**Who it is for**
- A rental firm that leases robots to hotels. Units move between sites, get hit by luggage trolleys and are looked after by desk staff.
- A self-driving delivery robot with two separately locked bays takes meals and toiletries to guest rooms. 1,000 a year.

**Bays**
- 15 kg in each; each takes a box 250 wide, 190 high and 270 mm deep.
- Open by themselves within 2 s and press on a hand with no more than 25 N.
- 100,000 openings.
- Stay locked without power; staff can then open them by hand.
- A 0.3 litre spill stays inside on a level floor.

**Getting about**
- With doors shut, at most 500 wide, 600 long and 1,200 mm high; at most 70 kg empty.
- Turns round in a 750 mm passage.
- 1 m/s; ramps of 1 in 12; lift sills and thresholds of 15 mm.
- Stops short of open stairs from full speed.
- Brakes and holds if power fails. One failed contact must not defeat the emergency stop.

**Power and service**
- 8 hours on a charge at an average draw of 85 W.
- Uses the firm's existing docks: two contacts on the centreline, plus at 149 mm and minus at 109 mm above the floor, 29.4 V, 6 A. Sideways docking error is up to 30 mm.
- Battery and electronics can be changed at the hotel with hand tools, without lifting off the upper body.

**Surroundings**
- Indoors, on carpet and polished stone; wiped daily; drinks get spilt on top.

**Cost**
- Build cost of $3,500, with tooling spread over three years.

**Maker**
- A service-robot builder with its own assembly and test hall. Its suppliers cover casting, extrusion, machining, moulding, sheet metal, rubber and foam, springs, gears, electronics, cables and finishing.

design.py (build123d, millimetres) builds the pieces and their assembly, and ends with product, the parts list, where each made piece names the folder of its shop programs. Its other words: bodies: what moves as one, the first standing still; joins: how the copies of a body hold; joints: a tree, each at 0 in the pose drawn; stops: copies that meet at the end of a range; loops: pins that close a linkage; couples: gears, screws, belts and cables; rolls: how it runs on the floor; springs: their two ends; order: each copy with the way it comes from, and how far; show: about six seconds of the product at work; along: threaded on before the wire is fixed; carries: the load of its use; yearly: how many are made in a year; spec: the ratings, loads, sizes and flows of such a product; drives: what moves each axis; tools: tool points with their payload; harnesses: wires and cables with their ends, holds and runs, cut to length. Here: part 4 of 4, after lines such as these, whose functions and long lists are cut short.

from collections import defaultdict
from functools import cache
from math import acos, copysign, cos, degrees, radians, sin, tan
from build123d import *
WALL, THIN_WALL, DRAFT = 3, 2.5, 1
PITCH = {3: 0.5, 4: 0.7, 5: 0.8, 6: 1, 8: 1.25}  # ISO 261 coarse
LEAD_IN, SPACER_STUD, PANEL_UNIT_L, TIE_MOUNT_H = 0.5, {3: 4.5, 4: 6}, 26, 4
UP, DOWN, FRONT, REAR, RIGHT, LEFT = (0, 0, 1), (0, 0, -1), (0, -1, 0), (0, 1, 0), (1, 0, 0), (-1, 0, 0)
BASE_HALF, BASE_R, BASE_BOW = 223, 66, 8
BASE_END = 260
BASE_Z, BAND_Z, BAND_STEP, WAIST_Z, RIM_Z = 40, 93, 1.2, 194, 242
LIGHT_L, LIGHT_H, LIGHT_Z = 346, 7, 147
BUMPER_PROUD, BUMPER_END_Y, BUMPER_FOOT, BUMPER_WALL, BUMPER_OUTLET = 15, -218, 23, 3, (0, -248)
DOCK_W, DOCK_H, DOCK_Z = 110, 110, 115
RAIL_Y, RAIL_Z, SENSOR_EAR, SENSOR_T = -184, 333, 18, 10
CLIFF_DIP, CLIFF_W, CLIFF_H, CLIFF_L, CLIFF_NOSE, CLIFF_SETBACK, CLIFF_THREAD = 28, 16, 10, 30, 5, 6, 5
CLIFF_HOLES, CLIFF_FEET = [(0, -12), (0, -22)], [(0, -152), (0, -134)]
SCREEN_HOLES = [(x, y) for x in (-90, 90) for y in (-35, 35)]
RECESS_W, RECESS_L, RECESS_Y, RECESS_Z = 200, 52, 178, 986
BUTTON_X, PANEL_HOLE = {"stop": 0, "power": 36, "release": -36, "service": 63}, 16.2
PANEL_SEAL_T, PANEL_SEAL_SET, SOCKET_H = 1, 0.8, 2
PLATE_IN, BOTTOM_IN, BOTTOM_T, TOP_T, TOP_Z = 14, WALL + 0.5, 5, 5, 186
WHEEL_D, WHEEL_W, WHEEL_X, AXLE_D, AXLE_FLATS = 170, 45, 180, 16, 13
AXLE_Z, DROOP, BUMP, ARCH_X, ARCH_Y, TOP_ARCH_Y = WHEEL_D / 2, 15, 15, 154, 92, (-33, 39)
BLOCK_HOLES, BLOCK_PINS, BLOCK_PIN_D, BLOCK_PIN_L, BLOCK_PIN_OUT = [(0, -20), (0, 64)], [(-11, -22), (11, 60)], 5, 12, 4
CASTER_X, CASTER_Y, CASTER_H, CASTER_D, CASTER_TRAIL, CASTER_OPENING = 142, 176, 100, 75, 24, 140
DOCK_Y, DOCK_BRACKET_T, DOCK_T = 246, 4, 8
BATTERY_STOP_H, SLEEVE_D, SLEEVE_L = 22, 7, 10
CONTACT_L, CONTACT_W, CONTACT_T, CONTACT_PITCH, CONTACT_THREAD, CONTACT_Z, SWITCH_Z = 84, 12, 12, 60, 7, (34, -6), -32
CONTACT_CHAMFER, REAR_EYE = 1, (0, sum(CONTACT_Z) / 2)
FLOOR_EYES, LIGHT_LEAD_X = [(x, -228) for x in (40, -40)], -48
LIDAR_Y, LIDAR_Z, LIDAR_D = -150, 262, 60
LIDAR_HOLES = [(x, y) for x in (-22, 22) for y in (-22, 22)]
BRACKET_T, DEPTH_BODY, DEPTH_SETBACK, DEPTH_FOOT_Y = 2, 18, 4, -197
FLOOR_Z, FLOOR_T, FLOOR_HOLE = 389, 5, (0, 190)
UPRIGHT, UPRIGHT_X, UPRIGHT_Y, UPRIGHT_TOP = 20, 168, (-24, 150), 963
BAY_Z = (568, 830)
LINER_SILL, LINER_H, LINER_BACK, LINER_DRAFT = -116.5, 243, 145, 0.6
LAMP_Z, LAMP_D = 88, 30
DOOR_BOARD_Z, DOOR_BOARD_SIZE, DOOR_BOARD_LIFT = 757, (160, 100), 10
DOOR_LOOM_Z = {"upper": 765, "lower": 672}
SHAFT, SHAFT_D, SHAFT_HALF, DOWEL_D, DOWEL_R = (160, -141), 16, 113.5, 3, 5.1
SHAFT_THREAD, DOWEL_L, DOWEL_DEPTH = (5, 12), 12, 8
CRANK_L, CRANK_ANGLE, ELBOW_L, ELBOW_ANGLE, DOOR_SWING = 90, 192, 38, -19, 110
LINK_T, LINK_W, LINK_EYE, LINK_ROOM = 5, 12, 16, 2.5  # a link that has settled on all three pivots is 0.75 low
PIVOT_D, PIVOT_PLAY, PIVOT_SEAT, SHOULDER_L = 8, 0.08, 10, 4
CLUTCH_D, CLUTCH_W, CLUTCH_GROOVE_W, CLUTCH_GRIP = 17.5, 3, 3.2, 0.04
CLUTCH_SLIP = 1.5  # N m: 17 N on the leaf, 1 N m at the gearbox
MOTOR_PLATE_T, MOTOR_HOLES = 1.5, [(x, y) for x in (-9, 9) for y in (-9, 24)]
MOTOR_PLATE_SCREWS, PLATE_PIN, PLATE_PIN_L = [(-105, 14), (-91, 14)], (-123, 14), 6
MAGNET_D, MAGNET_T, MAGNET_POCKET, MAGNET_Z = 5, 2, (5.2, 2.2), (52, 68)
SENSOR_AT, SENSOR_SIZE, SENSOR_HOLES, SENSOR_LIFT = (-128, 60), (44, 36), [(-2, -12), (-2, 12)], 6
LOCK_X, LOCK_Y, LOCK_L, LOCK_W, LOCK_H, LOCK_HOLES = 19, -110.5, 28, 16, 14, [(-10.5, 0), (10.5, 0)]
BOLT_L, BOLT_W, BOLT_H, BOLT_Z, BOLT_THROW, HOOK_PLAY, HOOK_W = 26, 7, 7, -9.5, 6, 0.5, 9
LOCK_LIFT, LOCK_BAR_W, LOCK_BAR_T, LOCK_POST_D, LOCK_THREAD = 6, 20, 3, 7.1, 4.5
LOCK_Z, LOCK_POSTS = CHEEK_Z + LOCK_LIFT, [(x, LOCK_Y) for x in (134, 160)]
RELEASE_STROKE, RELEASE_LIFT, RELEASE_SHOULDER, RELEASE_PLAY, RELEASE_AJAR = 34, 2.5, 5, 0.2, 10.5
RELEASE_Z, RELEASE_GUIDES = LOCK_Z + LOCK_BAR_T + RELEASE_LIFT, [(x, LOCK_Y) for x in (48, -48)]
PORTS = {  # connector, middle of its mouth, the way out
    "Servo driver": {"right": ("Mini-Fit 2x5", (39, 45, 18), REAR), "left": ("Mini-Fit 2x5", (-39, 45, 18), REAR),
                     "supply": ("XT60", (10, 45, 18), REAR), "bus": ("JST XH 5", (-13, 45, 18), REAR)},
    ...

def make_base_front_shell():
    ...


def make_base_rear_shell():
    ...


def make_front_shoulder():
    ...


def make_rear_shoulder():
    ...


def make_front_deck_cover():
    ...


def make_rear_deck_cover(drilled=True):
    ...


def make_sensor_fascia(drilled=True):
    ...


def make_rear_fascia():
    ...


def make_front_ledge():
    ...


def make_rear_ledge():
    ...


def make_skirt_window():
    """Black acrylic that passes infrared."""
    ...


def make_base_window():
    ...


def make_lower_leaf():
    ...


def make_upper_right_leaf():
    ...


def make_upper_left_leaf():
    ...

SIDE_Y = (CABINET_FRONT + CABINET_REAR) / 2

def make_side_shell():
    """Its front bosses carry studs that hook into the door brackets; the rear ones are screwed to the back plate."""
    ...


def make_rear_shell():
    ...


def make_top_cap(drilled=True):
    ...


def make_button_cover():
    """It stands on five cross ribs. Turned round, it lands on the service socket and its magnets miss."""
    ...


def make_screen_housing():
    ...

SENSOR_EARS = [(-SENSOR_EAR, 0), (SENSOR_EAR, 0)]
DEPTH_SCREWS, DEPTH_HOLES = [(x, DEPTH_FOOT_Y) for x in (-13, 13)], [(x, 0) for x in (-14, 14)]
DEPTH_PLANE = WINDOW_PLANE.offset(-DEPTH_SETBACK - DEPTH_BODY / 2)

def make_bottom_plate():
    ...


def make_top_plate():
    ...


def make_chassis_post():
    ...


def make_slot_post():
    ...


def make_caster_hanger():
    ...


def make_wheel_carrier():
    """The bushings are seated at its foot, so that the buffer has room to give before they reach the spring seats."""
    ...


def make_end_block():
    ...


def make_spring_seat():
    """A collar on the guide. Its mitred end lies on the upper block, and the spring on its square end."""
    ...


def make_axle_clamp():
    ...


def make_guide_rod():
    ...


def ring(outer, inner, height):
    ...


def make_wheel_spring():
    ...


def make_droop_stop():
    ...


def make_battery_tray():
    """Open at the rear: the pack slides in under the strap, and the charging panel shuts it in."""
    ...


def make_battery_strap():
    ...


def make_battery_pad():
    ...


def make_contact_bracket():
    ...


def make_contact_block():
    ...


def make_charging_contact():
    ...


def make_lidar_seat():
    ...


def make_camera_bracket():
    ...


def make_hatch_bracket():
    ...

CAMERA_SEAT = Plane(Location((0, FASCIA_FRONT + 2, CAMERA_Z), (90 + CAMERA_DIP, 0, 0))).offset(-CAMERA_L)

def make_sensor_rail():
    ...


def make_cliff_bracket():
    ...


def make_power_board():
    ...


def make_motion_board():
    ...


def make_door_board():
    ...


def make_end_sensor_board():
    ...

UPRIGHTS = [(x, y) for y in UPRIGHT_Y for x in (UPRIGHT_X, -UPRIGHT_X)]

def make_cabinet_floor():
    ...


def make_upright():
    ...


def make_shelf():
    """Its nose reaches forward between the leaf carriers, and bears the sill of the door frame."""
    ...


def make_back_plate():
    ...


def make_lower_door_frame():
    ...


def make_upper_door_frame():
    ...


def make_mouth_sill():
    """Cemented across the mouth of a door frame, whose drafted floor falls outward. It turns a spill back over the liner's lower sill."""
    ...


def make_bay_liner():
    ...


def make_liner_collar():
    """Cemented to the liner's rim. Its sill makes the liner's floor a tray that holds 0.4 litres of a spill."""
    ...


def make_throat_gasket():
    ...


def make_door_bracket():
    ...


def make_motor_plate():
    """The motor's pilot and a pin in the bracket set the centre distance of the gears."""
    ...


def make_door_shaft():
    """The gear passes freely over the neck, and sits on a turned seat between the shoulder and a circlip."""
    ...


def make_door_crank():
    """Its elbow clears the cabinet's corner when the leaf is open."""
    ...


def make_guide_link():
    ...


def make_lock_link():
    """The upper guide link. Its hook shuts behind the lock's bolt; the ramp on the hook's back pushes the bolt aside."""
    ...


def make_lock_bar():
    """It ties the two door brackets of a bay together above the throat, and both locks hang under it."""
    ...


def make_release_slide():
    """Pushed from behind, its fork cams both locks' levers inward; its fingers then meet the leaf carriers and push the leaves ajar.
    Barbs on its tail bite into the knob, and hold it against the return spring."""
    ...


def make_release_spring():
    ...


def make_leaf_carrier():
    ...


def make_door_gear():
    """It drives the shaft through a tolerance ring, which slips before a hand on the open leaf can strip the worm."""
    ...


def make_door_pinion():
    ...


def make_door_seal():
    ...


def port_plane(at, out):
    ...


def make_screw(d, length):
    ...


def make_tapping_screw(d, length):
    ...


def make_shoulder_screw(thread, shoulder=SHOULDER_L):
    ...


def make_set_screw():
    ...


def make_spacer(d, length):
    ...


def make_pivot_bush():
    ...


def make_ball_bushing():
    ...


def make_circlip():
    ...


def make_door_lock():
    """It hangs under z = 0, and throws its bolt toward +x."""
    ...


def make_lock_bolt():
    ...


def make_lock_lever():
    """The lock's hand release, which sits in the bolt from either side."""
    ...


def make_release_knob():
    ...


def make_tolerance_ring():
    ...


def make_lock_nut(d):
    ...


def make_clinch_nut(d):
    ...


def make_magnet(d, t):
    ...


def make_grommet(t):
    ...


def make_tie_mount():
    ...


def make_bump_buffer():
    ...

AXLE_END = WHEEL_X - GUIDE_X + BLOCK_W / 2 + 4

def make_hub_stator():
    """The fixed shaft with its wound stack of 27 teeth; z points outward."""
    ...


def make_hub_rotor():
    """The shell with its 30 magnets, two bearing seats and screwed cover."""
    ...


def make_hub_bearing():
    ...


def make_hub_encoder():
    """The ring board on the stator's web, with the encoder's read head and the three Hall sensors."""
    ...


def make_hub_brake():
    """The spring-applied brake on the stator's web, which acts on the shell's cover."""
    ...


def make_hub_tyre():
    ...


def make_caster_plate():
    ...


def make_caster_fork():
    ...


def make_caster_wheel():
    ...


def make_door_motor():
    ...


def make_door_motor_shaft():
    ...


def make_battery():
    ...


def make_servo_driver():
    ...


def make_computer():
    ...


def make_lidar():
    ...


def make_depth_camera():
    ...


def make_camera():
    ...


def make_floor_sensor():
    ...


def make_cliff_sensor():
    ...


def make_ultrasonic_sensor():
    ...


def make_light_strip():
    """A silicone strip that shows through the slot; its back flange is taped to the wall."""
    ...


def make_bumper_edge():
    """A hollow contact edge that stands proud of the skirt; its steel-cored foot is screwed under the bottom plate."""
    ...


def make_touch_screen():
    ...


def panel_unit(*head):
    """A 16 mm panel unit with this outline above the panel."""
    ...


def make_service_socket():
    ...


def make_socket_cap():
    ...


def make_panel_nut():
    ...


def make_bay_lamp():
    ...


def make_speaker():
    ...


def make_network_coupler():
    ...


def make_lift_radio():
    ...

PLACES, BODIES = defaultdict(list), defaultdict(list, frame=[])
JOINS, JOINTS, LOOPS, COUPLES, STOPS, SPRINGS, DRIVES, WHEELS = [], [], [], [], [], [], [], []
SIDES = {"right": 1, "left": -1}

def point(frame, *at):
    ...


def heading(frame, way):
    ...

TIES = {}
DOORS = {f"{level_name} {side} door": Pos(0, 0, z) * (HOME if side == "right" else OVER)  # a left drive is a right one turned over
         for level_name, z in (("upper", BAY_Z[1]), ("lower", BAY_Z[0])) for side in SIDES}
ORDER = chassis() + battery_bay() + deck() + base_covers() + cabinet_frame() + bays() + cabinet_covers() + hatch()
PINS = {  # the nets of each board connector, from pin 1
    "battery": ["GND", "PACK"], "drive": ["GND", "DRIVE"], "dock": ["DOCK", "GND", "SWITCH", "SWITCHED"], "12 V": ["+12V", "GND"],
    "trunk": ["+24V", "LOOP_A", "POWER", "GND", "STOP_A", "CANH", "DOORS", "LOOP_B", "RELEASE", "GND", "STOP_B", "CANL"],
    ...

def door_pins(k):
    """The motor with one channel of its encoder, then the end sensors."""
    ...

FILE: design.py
def lock_pins(k):
    """Both locks of a bay: their coils side by side, their bolt switches in series."""
    return ["+12V", f"LOCK{k}", f"LOCKED{k}", f"BOLTS{k}", "+12V", f"LOCK{k}", f"BOLTS{k}", "GND"]


def header(board, number, **more):
    """A harness end on a connector of a made board."""
    return {"board": board, "ref": f"J{number}", **more}


def terminal(on, by, at, out, row=RIGHT, **more):
    return {"on": on, "by": by, "at": list(at), "out": list(out), "row": list(row), **more}


def port(unit, name, copy=1, **more):
    """A harness end in a socket of a bought unit."""
    kind, at, out = PORTS[unit][name]
    mouth = PLACES[unit][copy - 1] * port_plane(at, out).location
    return terminal(f"{unit}-{copy}", kind, point(mouth, 0, 0, 0), heading(mouth, UP), heading(mouth, RIGHT), **more)


def inline(at, out, mates):
    return {"by": "JST SM 2", "at": at, "out": list(out), "row": list(RIGHT), "mates": mates, "keyed": "each lead reaches its own plug only"}


def run(cover, *via):
    return {"via": list(via), "cover": cover}


def wires(a, b, nets, size, amps, first=1):
    """One wire for each net, from this first pin of a to pin 1 of b and on."""
    colours = ["red", "yellow", "green", "blue", "white", "orange", "violet", "grey"]
    return [[net, f"{a}.{first + k}", f"{b}.{k + 1}", f"{size} {'black' if net == 'GND' else 'red' if net in RAILS else colours[k % len(colours)]}", amps]
            for k, net in enumerate(nets)]


def harness(name, after, d, ends, runs, tied_after=None, **conductors):
    """A harness d across, tied to the mounts that its runs name. tied_after: the ties that are closed at a later step."""
    stations = [station for way in runs for station in (way["via"] if isinstance(way, dict) else way)]
    holds = {tie: {"tie": mount, "at": point(place, 0, 0, TIE_MOUNT_H + d / 2), "along": heading(place, REAR)}
             for tie, (mount, place) in TIES.items() if tie in stations}
    for tie, step in (tied_after or {}).items():
        holds[tie]["after"] = step
    holds.update({fork: {"at": at, "along": UP} for fork, at in FORKS.items() if fork in stations})
    return {"name": name, "after": after, "ends": ends, "holds": holds, "runs": runs, **conductors}


def data_cable(name, after, kind, d, amps, a, b, way, tied_after=None):
    return harness(name, after, d, {"a": a, "b": b}, [["a", *way, "b"]], tied_after, cables=[{"kind": kind, "d": d, "from": "a", "to": "b", "amps": amps}])


def wheel_lead(k, side):
    x = SIDES[side]
    return harness(
        f"{side.capitalize()} wheel lead", "Servo driver-1", 7,
        {"motor": terminal(f"Hub stator-{k}", "lead", (x * (WHEEL_X - AXLE_END), 0, AXLE_Z), (-x, 0, 0), REAR, pitch=0.8),
         "driver": port("Servo driver", side, keyed="each lead reaches its own side only")},
        [run("braid", "motor", 155, [x * 55, -22, 76], "driver")],
        wires=[[net, f"motor.{pin}", f"driver.{pin}", size, amps] for pin, (net, size, amps) in enumerate(WHEEL_WIRES, 1)])


def brake_lead(k, side, *to_board):
    x = SIDES[side]
    return harness(
        f"{side.capitalize()} brake lead", POWER, 3,
        {"brake": terminal(f"Hub stator-{k}", "lead", (x * (WHEEL_X - AXLE_END), 0, AXLE_Z + 5), (-x, 0, 0), REAR, pitch=1.6),
         "board": header(POWER, 6 + k, keyed="either brake takes either socket")},
        [["brake", 150, [x * 62, -8, 125], f"{side}_brake", *to_board, "board"]],
        wires=wires("board", "brake", PINS["brake"], "AWG24 silicone", 0.5))


def door_harness(k, to_rear, to_motor, to_bracket):
    """From the door board past both uprights, beside the liner, to one drive."""
    door = list(DOORS)[k - 1]
    bay, side, _ = door.split()
    front, rear = (f"{bay}_{UPRIGHTS.index((SIDES[side] * UPRIGHT_X, y)) + 1}" for y in UPRIGHT_Y)
    sensors = [a if a == b else f"{a}>{b}" for a, b in zip(door_pins(k)[5:], PINS["end sensors"])]
    return harness(
        door.capitalize(), f"@{bay} door unit", 5,
        {"board": header(DOOR_HUB, k, keyed="each loom is tied beside its own socket", after=BACK),
         "sensors": header(f"End sensor board-{k}", 1),
         "motor": port("Door motor", "supply", k)},
        [run("braid", "board", to_rear, [SIDES[side] * 120, 202, (DOOR_LOOM_Z[bay] + DOOR_BOARD_Z) / 2], rear, 176, front),
         [front, to_motor, "motor"],
         run("braid", front, to_bracket, door.replace(" ", "_"), 50, "sensors")],
        wires=wires("board", "motor", door_pins(k)[:5], "AWG26", 0.3) + wires("board", "sensors", sensors, "AWG26", 0.01, 6))


def lock_harness(k, bay, across, *way):
    """From the door board over the liner to both locks of a bay. Between the locks a tie round their bar holds it clear of the shelf's nose."""
    bar, over = f"{bay}_lock_bar", BAY_Z[-k] + RELEASE_Z + 11
    loom = harness(
        f"{bay.capitalize()} locks", f"@{bay} door unit", 4,
        {"board": header(DOOR_HUB, 10 + k, keyed="each loom reaches its own socket only", after=BACK),
         **{side: port("Door lock", "signal", 2 * k + n, keyed="either lock takes either plug", after=f"@{bay} locks") for n, side in enumerate(SIDES, -1)}},
        [["board", *way, f"{bay}_lock_rear", across, f"{bay}_lock_mid", across, f"{bay}_lock", 72, bar],
         [bar, 92, [-57, LOCK_Y, over], "left"], [bar, 102, [-57, LOCK_Y - 3, over], "between_locks", 28, "right"]],
        wires=wires("board", "right", lock_pins(k)[:4], "AWG26", 0.35) + wires("board", "left", lock_pins(k)[4:], "AWG26", 0.35, 5))
    loom["holds"]["between_locks"] = {"tie": f"Lock bar-{k}", "at": [0, LOCK_Y - 5, BAY_Z[-k] + LOCK_Z + LOCK_BAR_T + 1.5], "along": RIGHT,
                                      "after": f"@{bay} locks"}
    return loom


def lamp_lead(k, name, *way):
    return harness(
        name, BACK, 3,
        {"board": header(DOOR_HUB, 8 + k, keyed="each lead reaches its own socket only"),
         "lamp": terminal(f"Bay lamp-{k}", "lead", (0, LINER_BACK + 5.5, BAY_Z[k - 1] + LAMP_Z), REAR)},
        [["board", *way, "lamp"]], wires=wires("board", "lamp", ["+12V", f"LAMP{k}"], "AWG24", 0.1))


def button_lugs(on, name):
    return terminal(on, "solder", (BUTTON_X[name], RECESS_Y, LUG_Z), DOWN, pitch=3, after=OPEN_HEAD)


def contact_ring(screw, z):
    return terminal(screw, "ring M4", (0, DOCK_Y + DOCK_T - SLEEVE_L, DOCK_Z + z), RIGHT, FRONT, after=screw)


POWER, MOTION, DOOR_HUB, BACK = "Power board-1", "Motion board-1", "Door board-1", "@back plate with door board"
COMPUTER, ANY_PORT = "Navigation computer", "any USB port serves"
OPEN_FASCIA, FASCIA_ON, CABINET_ON = "Tapping screw 3.5x9.5-1", "@fascia with sensors", "@floor with uprights"
OPEN_HEAD, HEAD_ON, LUG_Z = "Panel nut-2", "@head", RECESS_Z + PANEL_SEAL_SET - PANEL_UNIT_L
RAILS = ("PACK", "DRIVE", "DOCK", "BRAKES", "+24V", "+12V", "+3V3")
TRUNK_RAILS = ("+24V", "DOORS", "GND")
BUTTON_LUGS = [("stop.1", "red"), ("stop.3", "orange"), ("power.1", "green"), ("release.1", "blue"),
               ("power.2", "black"), ("stop.2", "yellow"), ("release.2", "black"), ("stop.4", "white")]
FORKS = {"dock_fork": [5, 211, 168], "nose_fork": [-7, -75, 168], "floor_fork": [-8, -200, 135]}
EDGE_PLUG, LIGHT_PLUG = [0, -235, 85], [-72, -160, 199]
WHEEL_WIRES = [(net, f"AWG18 silicone {colour}", 8) for net, colour in (("U", "yellow"), ("V", "green"), ("W", "blue"))] + [
    (net, f"AWG26 silicone {colour}", 0.05) for net, colour in
    (("+5V", "red"), ("GND", "black"), ("HU", "yellow"), ("HV", "green"), ("HW", "blue"), ("A", "white"), ("B", "grey"))]

# Rail    Source                                   Volts      Amps  Feeds
# PACK    battery, 20 A fuse, main relay           21 to 29.4 19    everything; a second 20 A fuse in the pack guards the lead
# DOCK    charging contacts, 10 A fuse, diode      29.4       6     the pack (Dock)
# BRAKES  pack, 2 A fuse, ahead of the main relay  as PACK    1     both hub brakes (brake leads); pulsed to half once lifted
# DRIVE   two stop relays in series                as PACK    16    servo driver (Drive supply), which runs both hub motors and
#                                                                   reads their Hall sensors and encoders (wheel leads)
# DOORS   stop relays, 3 A fuse                    as PACK    1.2   four DRV8871 on the door board (Trunk), one for each door motor
# +24V    main relay, 5 A fuse                     as PACK    2     both 12 V converters; each stop loop behind a 0.5 A fuse (Trunk)
# +12V    converter on the power board             12         2.5   computer, motion board, light strip, the servo driver's logic
#                                                                   (Computer supply, Link, Chassis)
# +12V    converter on the door board              12         2.7   screen, lift radio, bay lamps, door locks (each on its own cable)
# +5V     USB ports of the computer                5          1.4   lidar, depth camera, front and rear cameras
# +3V3    converters on motion and door boards     3.3        0.3   controllers, ultrasonic, cliff and floor sensors, bumper, the doors'
#                                                                   encoders, end sensors and bolt switches
# The main switch feeds the main relay's coil (Dock). The power button grounds that coil (Buttons, Trunk) until the motion
# board holds it (Link); the board lets go after a shutdown or when the pack is flat.
# A door motor that slows before its count is full reverses. The robot drives only when all four bolts are thrown behind shut leaves.
# Each of the stop button's two contacts has its own loop and relay (Buttons, Trunk), with ground pins between feed and return;
# either relay cuts wheels and doors. Loop A also reaches the servo driver's stop input (Link, Chassis) and the door controller.
# The motion board reads both loops, the link between the relays and DRIVE. It precharges DRIVE through 100 ohms, and closes the
# relays only when DRIVE is within 2 V of the pack, the loops agree, and a dead link shows that neither contact is welded.
# The brakes' return runs through three switches in series: the motion board's and one for each loop. A stop, a reset or a loss
# of power drops the brakes.
# The release button grounds that return by its own wire, so that staff can push the robot while it is stopped or switched off.
HARNESSES = [
    wheel_lead(1, "right"),
    wheel_lead(2, "left"),
    brake_lead(1, "right", 165, [32, -88, 168], [9, -77, 189], [26, -52, 222]),
    brake_lead(2, "left", 175, [-30, -92, 168], [-6, -83, 189], [10, -50, 222]),
    harness("Battery lead", POWER, 8.5,
            {"pack": port("Battery", "power", exit=UP),
             "board": header(POWER, 1, keyed="pins here, sockets on the outlet")},
            [["pack", 105, [78, 190, 166], "pack_rear", 111, "pack_side", 95, "pack_front", 165, [6, -69, 190], [10, -60, 235], [16, -25, 248], "board"]],
            wires=wires("pack", "board", PINS["battery"], "AWG12 silicone", 19)),
    harness("Drive supply", POWER, 8.5,
            {"driver": port("Servo driver", "supply"), "board": header(POWER, 2, keyed="sockets here, pins on the inlet")},
            [["driver", 350, [8, -80, 85], [4, -81, 190], [22, -70, 255], [24, -10, 272], "board"]],
            wires=wires("driver", "board", PINS["drive"], "AWG12 silicone", 16)),
    harness("Dock", POWER, 5,
            {"board": header(POWER, 3), "plus": contact_ring("Screw M4x16-1", CONTACT_Z[0]), "minus": contact_ring("Screw M4x16-2", CONTACT_Z[1]),
             "switch": terminal("Main switch-1", "solder", (0, DOCK_Y + DOCK_T - PANEL_UNIT_L, DOCK_Z + SWITCH_Z), FRONT, pitch=6, after="Panel nut-1")},
            [["board", 140, [20, 85, 238], [12, 125, 212], "dock", 70, [6, 205, 198], "dock_fork"],
             ["dock_fork", 75, [28, 225, 155], "plus"], ["dock_fork", 100, [30, 222, 120], "minus"], ["dock_fork", 100, [8, 206, 100], "switch"]],
            wires=wires("board", "plus", ["DOCK"], "AWG16", 6) + wires("board", "minus", ["GND"], "AWG16", 6, 2)
            + wires("board", "switch", PINS["dock"][2:], "AWG22", 0.05, 3)),
    harness("Link", MOTION, 5,
            {"power": header(POWER, 5), "motion": header(MOTION, 1)},
            [["power", 60, [78, 76, 232], "motion"]],
            wires=wires("power", "motion", PINS["link"], "AWG24", 0.4)),
    harness("Computer supply", MOTION, 3,
            {"board": header(POWER, 6), "computer": port(COMPUTER, "supply")},
            [["board", 45, [12, 42, 226], "computer"]],
            wires=wires("board", "computer", PINS["12 V"], "AWG22", 1.9)),
    harness("Computer serial", MOTION, 2,
            {"board": header(MOTION, 3), "computer": port(COMPUTER, "serial", keyed="the lead is the same either way round")},
            [run("twisted", "board", 100, [30, 128, 236], [5, 108, 232], "computer")],
            wires=wires("board", "computer", ["GND", "TX>RX", "RX>TX"], "AWG26", 0.01)),
    harness("Chassis", MOTION, 6,
            {"board": header(MOTION, 2), "driver": port("Servo driver", "bus", after="Servo driver-1"),
             "edge": inline(EDGE_PLUG, UP, "Bumper lead.plug"), "light": inline(LIGHT_PLUG, REAR, "Light lead.plug"),
             **{side: port("Floor sensor", "signal", k, keyed="either sensor takes either plug") for k, side in enumerate(SIDES, 1)}},
            [run("twisted", "board", 60, [20, 108, 220], "aisle_rear", 126, [-5, 55, 201], "aisle_front", 70, [-7, -66, 200], "nose_fork"),
             run("twisted", "nose_fork", 130, [-13, -92, 80], "driver"),
             ["aisle_front", 105, "light_lead", 45, "light"], ["nose_fork", 75, [-8, -92, 152], "nose", 100, "floor_fork"],
             ["floor_fork", 60, "edge"], ["floor_fork", 115, "right"], ["floor_fork", 105, "left"]],
            wires=wires("board", "driver", PINS["chassis"][:5], "AWG24", 0.15) + wires("board", "edge", PINS["chassis"][5:7], "AWG26", 0.01, 6)
            + wires("board", "light", PINS["chassis"][7:9], "AWG24", 0.25, 8)
            + wires("board", "right", PINS["chassis"][9:12], "AWG26", 0.03, 10) + wires("board", "left", PINS["chassis"][12:], "AWG26", 0.03, 13)),
    harness("Bumper lead", MOTION, 2,
            {"edge": terminal("Bumper edge-1", "lead", (*BUMPER_OUTLET, BASE_Z + 2), UP), "plug": inline(EDGE_PLUG, DOWN, "Chassis.edge")},
            [["edge", 36, "plug"]], wires=wires("edge", "plug", PINS["chassis"][5:7], "AWG26", 0.01)),
    harness("Light lead", "@front shell with light", 3,
            {"strip": terminal("Light strip-1", "lead", (LIGHT_LEAD_X, 11.6 - BASE_END, LIGHT_Z), REAR), "plug": inline(LIGHT_PLUG, FRONT, "Chassis.light")},
            [run("sleeve", "strip", 115, [LIGHT_LEAD_X, -216, TOP_Z + 2], "plug")], wires=wires("strip", "plug", PINS["chassis"][7:9], "AWG24", 0.25)),
    data_cable("Rear camera cable", MOTION, "USB cable", 3.5, 0.3,
               terminal("Rear camera-1", "lead", (-8, DOCK_Y - SENSOR_T, DOCK_Z + REAR_EYE[1]), FRONT), port(COMPUTER, "rear camera", keyed=ANY_PORT),
               [180, [-7, 212, 175], [-12, 198, 205], [-36, 172, 210]]),
    data_cable("Lidar cable", MOTION, "USB cable", 3.5, 0.5,
               terminal("Lidar-1", "lead", (-12, LIDAR_Y + 28, LIDAR_Z + 8), REAR), port(COMPUTER, "lidar", keyed=ANY_PORT), [140]),
    data_cable("Depth camera cable", MOTION, "USB cable", 3.5, 0.3,
               terminal("Depth camera-1", "lead", point(DEPTH_PLANE.location, 0, 3, -DEPTH_BODY / 2), heading(DEPTH_PLANE.location, DOWN)),
               port(COMPUTER, "depth", keyed=ANY_PORT), [130, "depth", 86]),
    data_cable("Front camera cable", OPEN_FASCIA, "USB cable", 3.5, 0.3,
               terminal("Front camera-1", "lead", point(CAMERA_SEAT.location, 0, 0, 0), heading(CAMERA_SEAT.location, DOWN)),
               port(COMPUTER, "camera", keyed=ANY_PORT, after=CABINET_ON), [122, "camera_front", 180, [-22, -50, 315], [-44, -55, 245]]),
    harness("Ultrasonic sensors", OPEN_FASCIA, 4,
            {"board": header(MOTION, 4, after=CABINET_ON),
             **{side: port("Ultrasonic sensor", "signal", k, keyed="by its branch") for k, side in enumerate(SIDES, 1)}},
            [run("braid", "board", 200, [66, 140, 322], "sonar_rear", 126, "sonar_mid", 110, "sonar_front"),
             ["sonar_front", 115, "right"], ["sonar_front", 135, "left"]],
            tied_after={"sonar_mid": FASCIA_ON, "sonar_rear": FASCIA_ON},
            wires=wires("board", "right", PINS["sonars"][:4], "AWG26", 0.02) + wires("board", "left", PINS["sonars"][4:], "AWG26", 0.02, 5)),
    harness("Cliff sensors", "@left cliff sensor", 3,
            {"board": header(MOTION, 5, after=CABINET_ON),
             **{side: port("Cliff sensor", "signal", k, keyed="by its branch") for k, side in enumerate(SIDES, 1)}},
            [run("braid", "board", 215, [84, 128, 322], "cliff_rear", 150, "cliff_front"),
             *[["cliff_front", 105, *across, f"cliff_{side}", 130, [x * 166, -135, 386.5], [x * 177, -143, 386], [x * 190, -170, 379], side]
               for (side, x), across in zip(SIDES.items(), ([], ["cliff_mid", 116]))]],
            wires=wires("board", "right", PINS["cliffs"][:3], "AWG26", 0.04) + wires("board", "left", PINS["cliffs"][3:], "AWG26", 0.04, 4)),
    harness("Trunk", BACK, 7,
            {"base": header(POWER, 4), "cabinet": header(DOOR_HUB, 5)},
            [run("braid", "base", 395, [46, 72, 245], [35, 100, 272], [5, 157, 322], [-5, 190, 391],
                 "trunk_low", 109, "trunk_high", 112, [32, 208, 692], "cabinet")],
            wires=[wire for wire in wires("base", "cabinet", PINS["trunk"], "AWG20", 1.2) if wire[0] in TRUNK_RAILS]
            + [wire for wire in wires("base", "cabinet", PINS["trunk"], "AWG24", 0.8) if wire[0] not in (*TRUNK_RAILS, "CANH", "CANL")],
            cables=[{"kind": "2x0.14 twisted pair cable", "d": 2.6, "from": "base", "to": "cabinet",
                     "cores": [["CANH", "6", "6", "yellow", 0.05], ["CANL", "12", "12", "green", 0.05]]}]),
    data_cable("Network cable", BACK, "slim Cat6 patch cable", 3.8, 0.01,
               port(COMPUTER, "network"), port("Network coupler", "base", keyed="either socket serves"),
               [435, [-15, 168, 245], [2, 168, 322], [6, 192, 391], "network_low", 81, "network_mid", 57]),
    door_harness(1, 135, 70, 130),
    door_harness(2, 135, 100, 65),
    door_harness(3, 150, 145, 95),
    door_harness(4, 150, 115, 170),
    lock_harness(1, "upper", 105, 100, "upper_lock_back", 120, [-62, 168, 925]),
    lock_harness(2, "lower", 97, 150, [-95, 205, 708]),
    lamp_lead(1, "Lower lamp", 80),
    lamp_lead(2, "Upper lamp", 85, "lamp_lead", 65),
    harness("Radio", BACK, 4,
            {"board": header(DOOR_HUB, 8), "modem": port("Lift radio", "serial")},
            [run("braid", "board", 90, "radio", 203, [-112, 168, 968], "modem")],
            wires=wires("board", "modem", ["+12V", "GND", "TX>RX", "RX>TX"], "AWG24", 0.1)),
    harness("Screen supply", OPEN_HEAD, 3,
            {"board": header(DOOR_HUB, 7, after=HEAD_ON), "panel": port("Touch screen", "supply")},
            [run("twisted", "board", 90, "screen", 200, [82, 160, 977], "screen_roof", 75, "screen_front", 120, [76, -16, 993], [84, -42, 1004], "panel")],
            tied_after={"screen": HEAD_ON}, wires=wires("board", "panel", PINS["12 V"], "AWG22", 1)),
    data_cable("Screen network cable", OPEN_HEAD, "slim Cat6 patch cable", 3.8, 0.01,
               port("Network coupler", "head", keyed="either socket serves", after=HEAD_ON), port("Touch screen", "network"),
               [96, "network_high", 170, [110, 174, 930], [112, 162, 977], "network_roof", 75, "network_front", 115], {"network_high": HEAD_ON}),
    harness("Speaker lead", OPEN_HEAD, 2,
            {"box": port("Speaker", "signal", after="Speaker-1"), "panel": port("Touch screen", "speaker")},
            [run("twisted", "box", 154, [-45, 205, 965], [-60, 160, 977], "speaker_roof", 75, "speaker_front", 115, [-70, -16, 993], [-80, -42, 1004], "panel")],
            wires=wires("box", "panel", ["SPEAKER+", "SPEAKER-"], "AWG26", 0.8)),
    data_cable("Service cable", OPEN_HEAD, "USB cable", 3.2, 0.1,
               terminal("Service socket-1", "lead", (BUTTON_X["service"], RECESS_Y, LUG_Z), DOWN), port("Touch screen", "service"),
               [215, [100, 192, 922], [134, 182, 958], [132, 160, 984], "service_roof", 75, "service_front", 135, [104, -50, 992]]),
    harness("Buttons", HEAD_ON, 6,
            {"board": header(DOOR_HUB, 6), "stop": button_lugs("Stop button-1", "stop"),
             "power": button_lugs("Push button-1", "power"), "release": button_lugs("Push button-2", "release")},
            [run("braid", "board", 97, "buttons"), ["buttons", 93, "stop"], ["buttons", 88, "power"], ["buttons", 108, "release"]],
            wires=[[net, f"board.{pin}", lug, f"AWG22 {colour}", 0.8] for pin, (net, (lug, colour)) in enumerate(zip(PINS["buttons"], BUTTON_LUGS), 1)]),
]


# ======== The assembly and the product

def copies(piece, shape):
    return [place * shape for place in PLACES[piece]]


if __name__ == "__main__":
    assembly = Compound(children=[
        *copies("Base front shell", make_base_front_shell()),  # Base front shell
        *copies("Base rear shell", make_base_rear_shell()),  # Base rear shell
        *copies("Front shoulder", make_front_shoulder()),  # Front shoulder
        *copies("Rear shoulder", make_rear_shoulder()),  # Rear shoulder
        *copies("Base window", make_base_window()),  # Base window
        *copies("Front deck cover", make_front_deck_cover()),  # Front deck cover
        *copies("Rear deck cover", make_rear_deck_cover()),  # Rear deck cover
        *copies("Sensor fascia", make_sensor_fascia()),  # Sensor fascia
        *copies("Rear fascia", make_rear_fascia()),  # Rear fascia
        *copies("Front ledge", make_front_ledge()),  # Front ledge
        *copies("Rear ledge", make_rear_ledge()),  # Rear ledge
        *copies("Skirt window", make_skirt_window()),  # Skirt window
        *copies("Lower leaf", make_lower_leaf()),  # Lower leaf
        *copies("Upper right leaf", make_upper_right_leaf()),  # Upper right leaf
        *copies("Upper left leaf", make_upper_left_leaf()),  # Upper left leaf
        *copies("Side shell", make_side_shell()),  # Side shell
        *copies("Rear shell", make_rear_shell()),  # Rear shell
        *copies("Top cap", make_top_cap()),  # Top cap
        *copies("Button cover", make_button_cover()),  # Button cover
        *copies("Screen housing", make_screen_housing()),  # Screen housing
        *copies("Bottom plate", make_bottom_plate()),  # Bottom plate
        *copies("Top plate", make_top_plate()),  # Top plate
        *copies("Chassis post", make_chassis_post()),  # Chassis post
        *copies("Slot post", make_slot_post()),  # Slot post
        *copies("Caster hanger", make_caster_hanger()),  # Caster hanger
        *copies("Wheel carrier", make_wheel_carrier()),  # Wheel carrier
        *copies("End block", make_end_block()),  # End block
        *copies("Axle clamp", make_axle_clamp()),  # Axle clamp
        *copies("Guide rod", make_guide_rod()),  # Guide rod
        *copies("Wheel spring", make_wheel_spring()),  # Wheel spring
        *copies("Spring seat", make_spring_seat()),  # Spring seat
        *copies("Droop stop", make_droop_stop()),  # Droop stop
        *copies("Battery tray", make_battery_tray()),  # Battery tray
        *copies("Battery strap", make_battery_strap()),  # Battery strap
        *copies("Battery pad", make_battery_pad()),  # Battery pad
        *copies("Contact bracket", make_contact_bracket()),  # Contact bracket
        *copies("Contact block", make_contact_block()),  # Contact block
        *copies("Charging contact", make_charging_contact()),  # Charging contact
        *copies("Lidar seat", make_lidar_seat()),  # Lidar seat
        *copies("Camera bracket", make_camera_bracket()),  # Camera bracket
        *copies("Hatch bracket", make_hatch_bracket()),  # Hatch bracket
        *copies("Sensor rail", make_sensor_rail()),  # Sensor rail
        *copies("Cliff bracket", make_cliff_bracket()),  # Cliff bracket
        *copies("Power board", make_power_board()),  # Power board
        *copies("Motion board", make_motion_board()),  # Motion board
        *copies("Door board", make_door_board()),  # Door board
        *copies("End sensor board", make_end_sensor_board()),  # End sensor board
        *copies("Cabinet floor", make_cabinet_floor()),  # Cabinet floor
        *copies("Upright", make_upright()),  # Upright
        *copies("Shelf", make_shelf()),  # Shelf
        *copies("Back plate", make_back_plate()),  # Back plate
        *copies("Lower door frame", make_lower_door_frame()),  # Lower door frame
        *copies("Upper door frame", make_upper_door_frame()),  # Upper door frame
        *copies("Mouth sill", make_mouth_sill()),  # Mouth sill
        *copies("Bay liner", make_bay_liner()),  # Bay liner
        *copies("Liner collar", make_liner_collar()),  # Liner collar
        *copies("Throat gasket", make_throat_gasket()),  # Throat gasket
        *copies("Door bracket", make_door_bracket()),  # Door bracket
        *copies("Motor plate", make_motor_plate()),  # Motor plate
        *copies("Door shaft", make_door_shaft()),  # Door shaft
        *copies("Door crank", make_door_crank()),  # Door crank
        *copies("Guide link", make_guide_link()),  # Guide link
        *copies("Lock link", make_lock_link()),  # Lock link
        *copies("Lock bar", make_lock_bar()),  # Lock bar
        *copies("Release slide", make_release_slide()),  # Release slide
        *copies("Release spring", make_release_spring()),  # Release spring
        *copies("Leaf carrier", make_leaf_carrier()),  # Leaf carrier
        *copies("Door gear", make_door_gear()),  # Door gear
        *copies("Door pinion", make_door_pinion()),  # Door pinion
        *copies("Door seal", make_door_seal()),  # Door seal
        *copies("Hub stator", make_hub_stator()),  # Hub stator
        *copies("Hub encoder", make_hub_encoder()),  # Hub encoder
        *copies("Hub brake", make_hub_brake()),  # Hub brake
        *copies("Hub bearing", make_hub_bearing()),  # Hub bearing
        *copies("Hub rotor", make_hub_rotor()),  # Hub rotor
        *copies("Hub tyre", make_hub_tyre()),  # Hub tyre
        *copies("Caster plate", make_caster_plate()),  # Caster plate
        *copies("Caster fork", make_caster_fork()),  # Caster fork
        *copies("Caster wheel", make_caster_wheel()),  # Caster wheel
        *copies("Door motor", make_door_motor()),  # Door motor
        *copies("Door motor shaft", make_door_motor_shaft()),  # Door motor shaft
        *copies("Door lock", make_door_lock()),  # Door lock
        *copies("Lock bolt", make_lock_bolt()),  # Lock bolt
        *copies("Lock lever", make_lock_lever()),  # Lock lever
        *copies("Release knob", make_release_knob()),  # Release knob
        *copies("Ball bushing", make_ball_bushing()),  # Ball bushing
        *copies("Pivot bush", make_pivot_bush()),  # Pivot bush
        *copies("Bump buffer", make_bump_buffer()),  # Bump buffer
        *copies("Grommet", make_grommet(FLOOR_T)),  # Grommet
        *copies("Tie mount", make_tie_mount()),  # Tie mount
        *copies("Battery", make_battery()),  # Battery
        *copies("Servo driver", make_servo_driver()),  # Servo driver
        *copies("Navigation computer", make_computer()),  # Navigation computer
        *copies("Lidar", make_lidar()),  # Lidar
        *copies("Depth camera", make_depth_camera()),  # Depth camera
        *copies("Front camera", make_camera()),  # Front camera
        *copies("Rear camera", make_camera()),  # Rear camera
        *copies("Floor sensor", make_floor_sensor()),  # Floor sensor
        *copies("Cliff sensor", make_cliff_sensor()),  # Cliff sensor
        *copies("Ultrasonic sensor", make_ultrasonic_sensor()),  # Ultrasonic sensor
        *copies("Light strip", make_light_strip()),  # Light strip
        *copies("Bumper edge", make_bumper_edge()),  # Bumper edge
        *copies("Touch screen", make_touch_screen()),  # Touch screen
        *copies("Stop button", panel_unit((10, 0), (10, 12), (7, 12), (7, 19), (14.5, 19), (14.5, 24), (10, 27), (0, 28))),  # Stop button
        *copies("Push button", panel_unit((9.5, 0), (9.5, 1), (7, 2), (6, 2), (6, 3), (0, 3))),  # Push button
        *copies("Main switch", panel_unit((9.5, 0), (9.5, 1), (7, 2), (6, 2), (6, 4), (0, 4))),  # Main switch
        *copies("Service socket", make_service_socket()),  # Service socket
        *copies("Socket cap", make_socket_cap()),  # Socket cap
        *copies("Panel seal", ring(19, 16, PANEL_SEAL_T)),  # Panel seal
        *copies("Panel nut", make_panel_nut()),  # Panel nut
        *copies("Bay lamp", make_bay_lamp()),  # Bay lamp
        *copies("Speaker", make_speaker()),  # Speaker
        *copies("Network coupler", make_network_coupler()),  # Network coupler
        *copies("Lift radio", make_lift_radio()),  # Lift radio
        *copies("Pivot screw", make_shoulder_screw(LINK_T)),  # Pivot screw
        *copies("Shaft screw", make_shoulder_screw(15)),  # Shaft screw
        *copies("Slide screw", make_shoulder_screw(LINK_T, RELEASE_SHOULDER)),  # Slide screw
        *copies("Slide washer", ring(16, 8.4, RELEASE_LIFT)),  # Slide washer
        *copies("Tolerance ring", make_tolerance_ring()),  # Tolerance ring
        *copies("Circlip", make_circlip()),  # Circlip
        *copies("Contact sleeve", ring(SLEEVE_D, 4.3, SLEEVE_L)),  # Contact sleeve
        *copies("Cap spacer", ring(8, 4.3, 5)),  # Cap spacer
        *copies("Crank pin", ring(DOWEL_D, 1.8, DOWEL_L)),  # Crank pin
        *copies("Plate pin", ring(DOWEL_D, 1.8, PLATE_PIN_L)),  # Plate pin
        *copies("Block pin", ring(BLOCK_PIN_D, 3, BLOCK_PIN_L)),  # Block pin
        *copies("Screw M3x6", make_screw(3, 6)),  # Screw M3x6
        *copies("Screw M3x12", make_screw(3, 12)),  # Screw M3x12
        *copies("Screw M4x6", make_screw(4, 6)),  # Screw M4x6
        *copies("Screw M4x8", make_screw(4, 8)),  # Screw M4x8
        *copies("Screw M4x10", make_screw(4, 10)),  # Screw M4x10
        *copies("Screw M4x12", make_screw(4, 12)),  # Screw M4x12
        *copies("Screw M4x14", make_screw(4, 14)),  # Screw M4x14
        *copies("Screw M4x16", make_screw(4, 16)),  # Screw M4x16
        *copies("Screw M5x8", make_screw(5, 8)),  # Screw M5x8
        *copies("Screw M5x10", make_screw(5, 10)),  # Screw M5x10
        *copies("Screw M5x12", make_screw(5, 12)),  # Screw M5x12
        *copies("Screw M5x16", make_screw(5, 16)),  # Screw M5x16
        *copies("Screw M5x25", make_screw(5, 25)),  # Screw M5x25
        *copies("Screw M6x16", make_screw(6, 16)),  # Screw M6x16
        *copies("Screw M8x20", make_screw(8, 20)),  # Screw M8x20
        *copies("Tapping screw 3.5x9.5", make_tapping_screw(3.5, 9.5)),  # Tapping screw 3.5x9.5
        *copies("Tapping screw 4.2x13", make_tapping_screw(4.2, 13)),  # Tapping screw 4.2x13
        *copies("Lock nut", make_lock_nut(6)),  # Lock nut
        *copies("Hatch nut", make_lock_nut(4)),  # Hatch nut
        *copies("Set screw", make_set_screw()),  # Set screw
        *copies("Clinch nut", make_clinch_nut(4)),  # Clinch nut
        *copies("Shelf nut", make_clinch_nut(5)),  # Shelf nut
        *copies("Lock standoff", ring(LOCK_POST_D, 4, LOCK_LIFT)),  # Lock standoff
        *copies("Sensor standoff", ring(4.2, 3, SENSOR_LIFT)),  # Sensor standoff
        *copies("Board standoff", ring(4.2, 3, DOOR_BOARD_LIFT)),  # Board standoff
        *copies("Shaft magnet", make_magnet(MAGNET_D, MAGNET_T)),  # Shaft magnet
        *copies("Cover magnet", make_magnet(6, 3)),  # Cover magnet
        *copies("Spacer M3x8", make_spacer(3, 8)),  # Spacer M3x8
        *copies("Spacer M4x25", make_spacer(4, 25)),  # Spacer M4x25
        *copies("Spacer M4x55", make_spacer(4, 55)),  # Spacer M4x55
    ])


def made(folder, material, finish):
    return {"folder": folder, "material": material, "finish": finish}


def bought(name, finish, grams, **more):
    return {"bought": name, "finish": finish, "grams": grams, **more}


def threads(male, d, starts, way, length):
    return [{"male": male, "d": d, "pitch": PITCH.get(d, 1), "from": list(start), "to": list(Vector(start) + Vector(way) * length)} for start in starts]


def spacer(d, length):
    return bought(f"hexagon spacer M{d} x {length} + {SPACER_STUD[d]}, male-female", "brass", round(0.02 * d * d * length, 1), material="brass C360",
                  threads=threads(True, d, [(0, 0, 0)], DOWN, SPACER_STUD[d]) + threads(False, d, [(0, 0, length)], DOWN, min(length - 1, 10)))


HUB_MOTOR = "hub servo motor 170 mm, 24 V 200 W, 5 N m, with 6 N m spring-applied brake, Hall sensors, 1024-line encoder and leads, IP54"
CASTER = f"plate caster {CASTER_D} mm, offset {CASTER_TRAIL}, {CASTER_H} high, plate 60 x 60, polyurethane, ball-race swivel, 60 kg"
DOOR_MOTOR = "worm gear motor 370, 24 V 5 W, 340:1, 18 rpm, 0.8 N m, self-locking, with Hall encoder"
DOOR_LOCK = "solenoid bolt lock 12 V 4 W, sprung shut, 6 mm throw, holds 500 N, with bolt switch and hand release lever"
CAMERA = "time-of-flight camera, 60 degrees high, USB 5 V 1.5 W"
SENSOR_THREADS = threads(False, 3, [(x, y, 0) for x, y in SENSOR_EARS], UP, SENSOR_T)
PANEL_THREAD = threads(True, 16, [(0, 0, 0)], DOWN, 14)
BAY_LOAD_KG = 15

product = {
    "name": "Hotel delivery robot",
    "yearly": 1000,
    "pieces": {
        "Base front shell": made("base_front_shell", "ABS", "white plastic"),
        "Base rear shell": made("base_rear_shell", "ABS", "white plastic"),
        "Front shoulder": made("front_shoulder", "ABS", "white plastic"),
        "Rear shoulder": made("rear_shoulder", "ABS", "white plastic"),
        "Base window": made("base_window", "acrylic", "black plastic"),
        "Front deck cover": made("front_deck_cover", "ABS", "white plastic"),
        "Rear deck cover": made("rear_deck_cover", "ABS", "white plastic"),
        "Sensor fascia": made("sensor_fascia", "ABS", "white plastic"),
        "Rear fascia": made("rear_fascia", "ABS", "white plastic"),
        "Front ledge": made("front_ledge", "ABS", "white plastic"),
        "Rear ledge": made("rear_ledge", "ABS", "white plastic"),
        "Skirt window": made("skirt_window", "acrylic", "black plastic"),
        "Lower leaf": made("lower_leaf", "PC-ABS", "white plastic"),

        "Upper right leaf": made("upper_right_leaf", "PC-ABS", "white plastic"),
        "Upper left leaf": made("upper_left_leaf", "PC-ABS", "white plastic"),
        "Side shell": made("side_shell", "ABS", "white plastic"),
        "Rear shell": made("rear_shell", "ABS", "white plastic"),
        "Top cap": made("top_cap", "ABS", "white plastic"),
        "Button cover": made("button_cover", "ABS", "white plastic"),
        "Screen housing": made("screen_housing", "PC-ABS", "white plastic"),
        "Bottom plate": made("bottom_plate", "mild steel S235", "black paint"),
        "Top plate": made("top_plate", "aluminium 5052-H32", "black paint"),
        "Chassis post": made("chassis_post", "free-cutting steel 11SMnPb30", "zinc steel"),
        "Slot post": made("slot_post", "aluminium 6061-T6", "aluminium"),
        "Caster hanger": made("caster_hanger", "mild steel S235", "zinc steel"),
        "Wheel carrier": made("wheel_carrier", "aluminium 6061-T6", "aluminium"),
        "End block": made("end_block", "aluminium 6061-T6", "aluminium"),
        "Axle clamp": made("axle_clamp", "structural steel S355", "zinc steel"),
        "Guide rod": made("guide_rod", "hardened shaft steel", "steel"),
        "Wheel spring": made("wheel_spring", "spring steel", "blackened steel"),
        "Spring seat": made("spring_seat", "acetal (POM)", "black plastic"),
        "Droop stop": made("droop_stop", "rubber NR", "black rubber"),
        "Battery tray": made("battery_tray", "galvanised steel DX51D", "zinc steel"),
        "Battery strap": made("battery_strap", "galvanised steel DX51D", "zinc steel"),
        "Battery pad": made("battery_pad", "foam", "black foam"),
        "Contact bracket": made("contact_bracket", "mild steel S235", "zinc steel"),
        "Contact block": made("contact_block", "acetal (POM)", "black plastic"),
        "Charging contact": made("charging_contact", "brass C360", "nickel"),
        "Lidar seat": made("lidar_seat", "aluminium 5052-H32", "aluminium"),
        "Camera bracket": made("camera_bracket", "aluminium 5052-H32", "aluminium"),
        "Hatch bracket": made("hatch_bracket", "galvanised steel DX51D", "zinc steel"),
        "Sensor rail": made("sensor_rail", "aluminium 5052-H32", "aluminium"),
        "Cliff bracket": made("cliff_bracket", "galvanised steel DX51D", "zinc steel"),
        "Power board": made("power_board", "FR4", "green plastic"),
        "Motion board": made("motion_board", "FR4", "green plastic"),
        "Door board": made("door_board", "FR4", "green plastic"),
        "End sensor board": made("end_sensor_board", "FR4", "green plastic"),
        "Cabinet floor": made("cabinet_floor", "aluminium 5052-H32", "black paint"),
        "Upright": made("upright", "aluminium 6063-T6", "aluminium"),
        "Shelf": made("shelf", "aluminium 5052-H32", "aluminium"),
        "Back plate": made("back_plate", "aluminium 5052-H32", "aluminium"),
        "Lower door frame": made("lower_door_frame", "ABS", "white plastic"),
        "Upper door frame": made("upper_door_frame", "ABS", "white plastic"),
        "Mouth sill": made("mouth_sill", "ABS", "white plastic"),
        "Bay liner": made("bay_liner", "ABS", "light grey plastic"),
        "Liner collar": made("liner_collar", "ABS", "light grey plastic"),
        "Throat gasket": made("throat_gasket", "foam", "light grey foam"),
        "Door bracket": made("door_bracket", "galvanised steel DX51D", "zinc steel"),
        "Motor plate": made("motor_plate", "galvanised steel DX51D", "zinc steel"),
        "Door shaft": made("door_shaft", "steel C45", "blackened steel"),
        "Door crank": made("door_crank", "mild steel S235", "zinc steel"),
        "Guide link": made("guide_link", "mild steel S235", "zinc steel"),
        "Lock link": made("lock_link", "mild steel S235", "zinc steel"),
        "Lock bar": made("lock_bar", "galvanised steel DX51D", "zinc steel"),
        "Release slide": made("release_slide", "galvanised steel DX51D", "zinc steel"),
        "Release spring": made("release_spring", "spring steel", "blackened steel"),
        "Leaf carrier": made("leaf_carrier", "galvanised steel DX51D", "zinc steel"),
        "Door gear": made("door_gear", "brass C360", "brass"),
        "Door pinion": made("door_pinion", "steel C45", "blackened steel"),
        "Door seal": made("door_seal", "foam", "light grey foam"),
        "Hub stator": bought(HUB_MOTOR, "copper", 1290),
        "Hub encoder": bought(HUB_MOTOR, "green plastic", 10),
        "Hub brake": bought(HUB_MOTOR, "blackened steel", 320),
        "Hub bearing": bought(HUB_MOTOR, "steel", 18),
        "Hub rotor": bought(HUB_MOTOR, "aluminium", 1115),
        "Hub tyre": bought(HUB_MOTOR, "black rubber", 450),
        "Caster plate": bought(CASTER, "zinc steel", 110),
        "Caster fork": bought(CASTER, "zinc steel", 110),
        "Caster wheel": bought(CASTER, "dark grey plastic", 65),
        "Door motor": bought(DOOR_MOTOR, "zinc steel", 155, threads=threads(False, 3, [(x, y, 0) for x, y in MOTOR_HOLES], DOWN, 6)),
        "Door motor shaft": bought(DOOR_MOTOR, "steel", 10),
        "Door lock": bought(DOOR_LOCK, "zinc steel", 32, threads=threads(False, 3, [(x, y, 0) for x, y in LOCK_HOLES], DOWN, LOCK_THREAD)),
        "Lock bolt": bought(DOOR_LOCK, "steel", 10),
        "Lock lever": bought(DOOR_LOCK, "steel", 2),
        "Release knob": bought("push-on knob 14 x 12 for an 8 x 2 blade", "red plastic", 2, material="PA6"),
        "Ball bushing": bought("linear ball bearing LM16LUU, 16 x 28 x 70, sealed", "steel", 145),
        "Pivot bush": bought("flanged polymer bush 8 x 10 x 3.5", "dark grey plastic", 0.3, material="PA6"),
        "Bump buffer": bought("rubber buffer 20 x 30 with M6 stud", "black rubber", 15, material="rubber", threads=threads(True, 6, [(0, 0, 0)], UP, 12)),
        "Grommet": bought("rubber grommet for a 32 hole in 5 mm plate", "black rubber", 3, material="rubber"),
        "Tie mount": bought("self-adhesive cable tie mount 12.5 x 12.5", "white plastic", 0.4, material="PA6"),
        "Battery": bought("lithium-ion battery pack 25.2 V 30 Ah with protection board, thermistor, 20 A fuse and XT60 socket", "blue plastic", 5800),
        "Servo driver": bought("two-channel hub servo driver 24 V, 2 x 15 A, CAN, with logic supply and stop inputs", "black paint", 450),
        "Navigation computer": bought("fanless navigation computer 12 V 15 W with inertial unit", "dark grey paint", 520),
        "Lidar": bought("planar lidar, Class 1, 25 m, USB 5 V 2.5 W", "black plastic", 170, threads=threads(False, 3, [(x, y, 0) for x, y in LIDAR_HOLES], UP, 6)),
        "Depth camera": bought("stereo depth camera, USB 5 V 1.5 W", "black plastic", 35, threads=threads(False, 3, [(x, -DEPTH_BODY / 2, z) for x, z in DEPTH_HOLES], REAR, 6)),
        "Front camera": bought(CAMERA, "black plastic", 25, threads=SENSOR_THREADS),
        "Rear camera": bought(CAMERA, "black plastic", 25, threads=SENSOR_THREADS),
        "Floor sensor": bought("infrared cliff sensor 3.3 V, 20 to 150 mm", "black plastic", 10, threads=SENSOR_THREADS),
        "Cliff sensor": bought("laser time-of-flight range sensor 3.3 V, Class 1, 2 degree beam, to 2 m, 100 Hz, pulse output", "black plastic", 6,
                               threads=threads(False, 3, [(x, CLIFF_H / 2, z) for x, z in CLIFF_HOLES], FRONT, CLIFF_THREAD)),
        "Ultrasonic sensor": bought("ultrasonic range sensor 3.3 V with two sleeved transducers", "black plastic", 15, threads=SENSOR_THREADS),
        "Light strip": bought("opal LED light strip 12 V 3 W, self-adhesive, with lead", "#d8ecff plastic", 40),
        "Bumper edge": bought("rubber safety contact edge 15 x 15 with steel-cored foot and lead, switches at 2 mm of 11", "black rubber", 180, material="rubber"),
        "Touch screen": bought("10.1 inch touch panel computer 12 V 12 W with Wi-Fi, 4G and amplifier", "black plastic", 850, threads=threads(False, 4, [(x, y, THIN_WALL) for x, y in SCREEN_HOLES], UP, 6)),
        "Stop button": bought("emergency stop button 16 mm, latching, 2 NC, 30 V 3 A, IP65", "red plastic", 25, threads=PANEL_THREAD),
        "Push button": bought("push button 16 mm, 30 V 2 A, IP67", "stainless steel", 14, threads=PANEL_THREAD),
        "Main switch": bought("latching push switch 16 mm, 30 V 3 A", "stainless steel", 14, threads=PANEL_THREAD),
        "Service socket": bought("USB-C panel socket 16 mm with lead, potted, IP67", "black plastic", 12, threads=PANEL_THREAD),
        "Socket cap": bought("silicone sealing cap for a 19 mm socket flange", "black rubber", 1, material="silicone"),
        "Panel seal": bought("sealing washer 16 x 19 x 1, EPDM", "black rubber", 0.1, material="rubber EPDM"),
        "Panel nut": bought("panel nut M16x1", "nickel", 3, threads=threads(False, 16, [(0, 0, 0)], UP, 3)),
        "Bay lamp": bought("LED puck lamp 12 V 1 W, self-adhesive, with lead", "white plastic", 12),
        "Speaker": bought("box speaker 4 ohm 3 W with socket", "black plastic", 40),
        "Network coupler": bought("RJ45 coupler Cat6, self-adhesive", "black plastic", 10),
        "Lift radio": bought("LoRa radio modem 12 V 1 W with two aerials", "dark grey paint", 110),
        "Pivot screw": bought("low-head shoulder screw 8 x 4, M5x5, with locking patch", "stainless steel", 4, material="stainless steel 304", threads=threads(True, 5, [(0, 0, -SHOULDER_L)], DOWN, LINK_T)),
        "Shaft screw": bought("low-head shoulder screw 8 x 4, M5x15, with locking patch", "stainless steel", 5, material="stainless steel 304", threads=threads(True, 5, [(0, 0, -SHOULDER_L)], DOWN, 15)),
        "Slide screw": bought("low-head shoulder screw 8 x 5, M5x5, with locking patch", "stainless steel", 4.5, material="stainless steel 304", threads=threads(True, 5, [(0, 0, -RELEASE_SHOULDER)], DOWN, LINK_T)),
        "Slide washer": bought("nylon spacer washer 16 x 8.4 x 2.5", "white plastic", 0.4, material="PA6"),
        "Tolerance ring": bought(f"split tolerance ring AN 16 x {CLUTCH_W}, torque limiter, slips at {CLUTCH_SLIP} N m within 15%", "stainless steel", 0.25, material="stainless spring steel 301", flexible=True),
        "Circlip": bought("circlip DIN 471 16 x 1", "blackened steel", 0.8, material="spring steel", flexible=True),
        "Contact sleeve": bought("brass spacer sleeve 7 x 4.3 x 10", "nickel", 2, material="brass C360"),
        "Cap spacer": bought("nylon spacer sleeve 8 x 4.3 x 5", "white plastic", 0.2, material="PA6"),
        "Crank pin": bought("spring pin ISO 8752 3 x 12", "blackened steel", 0.4, material="spring steel"),
        "Plate pin": bought("spring pin ISO 8752 3 x 6", "blackened steel", 0.2, material="spring steel"),
        "Block pin": bought("spring pin ISO 8752 5 x 12", "blackened steel", 1.1, material="spring steel"),
        "Screw M3x6": {"bought": "ISO7380 M3x6"},
        "Screw M3x12": {"bought": "ISO7380 M3x12"},
        "Screw M4x6": {"bought": "ISO7380 M4x6"},
        "Screw M4x8": {"bought": "ISO7380 M4x8"},
        "Screw M4x10": {"bought": "ISO7380 M4x10"},
        "Screw M4x12": {"bought": "ISO7380 M4x12"},
        "Screw M4x14": {"bought": "ISO7380 M4x14"},
        "Screw M4x16": {"bought": "ISO7380 M4x16"},
        "Screw M5x8": {"bought": "ISO7380 M5x8"},
        "Screw M5x10": {"bought": "ISO7380 M5x10"},
        "Screw M5x12": {"bought": "ISO7380 M5x12"},
        "Screw M5x16": {"bought": "ISO7380 M5x16"},
        "Screw M5x25": {"bought": "ISO7380 M5x25"},
        "Screw M6x16": {"bought": "ISO7380 M6x16"},
        "Screw M8x20": {"bought": "ISO7380 M8x20"},
        "Tapping screw 3.5x9.5": {"bought": "TAPPING 3.5x9.5"},
        "Tapping screw 4.2x13": {"bought": "TAPPING 4.2x13"},
        "Lock nut": {"bought": "ISO7040 M6"},
        "Hatch nut": {"bought": "ISO10511 M4"},
        "Set screw": {"bought": "ISO4026 M4x5"},
        "Clinch nut": {"bought": "CLINCH M4"},
        "Shelf nut": {"bought": "CLINCH M5"},
        "Lock standoff": {"bought": "STANDOFF M4x6"},
        "Sensor standoff": {"bought": "STANDOFF M3x6"},
        "Board standoff": {"bought": "STANDOFF M3x10"},
        "Shaft magnet": {"bought": "MAGNET 5x2"},
        "Cover magnet": {"bought": "MAGNET 6x3"},
        "Spacer M3x8": spacer(3, 8),
        "Spacer M4x25": spacer(4, 25),
        "Spacer M4x55": spacer(4, 55),
    },
    "bodies": dict(BODIES),
    # Machine screws without a lock nut have a locking patch to DIN 267-28, which their names leave out
    "joins": JOINS,
    "joints": JOINTS,
    "stops": STOPS,
    "loops": LOOPS,
    "couples": COUPLES,
    "springs": SPRINGS,
    "drives": DRIVES,
    "rolls": {"along": FRONT, "wheels": WHEELS},  # it also steers, by driving its wheels at different speeds
    "tools": [{"on": f"Bay liner-{k}", "at": [0, SIDE_Y, z + LINER_SILL + 4], "payload_kg": BAY_LOAD_KG} for k, z in enumerate(BAY_Z, 1)],
    "carries": [{"on": [f"Bay liner-{k}"], "newtons": 10 * BAY_LOAD_KG} for k in (1, 2)],
    "harnesses": HARNESSES,
    "order": ORDER,
    "show": [
        {"move": {"roll": 500}, "seconds": 1.6},
        {"move": {f"{door} bolt": BOLT_THROW for door in DOORS}, "seconds": 0.2},
        {"move": {"upper right door": DOOR_SWING, "upper left door": DOOR_SWING}, "seconds": 1.6},
        {"move": {"lower right door": DOOR_SWING, "lower left door": DOOR_SWING}, "seconds": 1.6},
        {"move": {door: 0 for door in DOORS}, "seconds": 1.6},
        {"move": {f"{door} bolt": 0 for door in DOORS}, "seconds": 0.2},
        {"move": {"roll": 0}, "seconds": 1.2}],
    "spec": {"size": [2 * BASE_HALF, 541, 1052], "grams": 55000, "volts": 25.2, "watts": 85, "run_hours": 8},
}
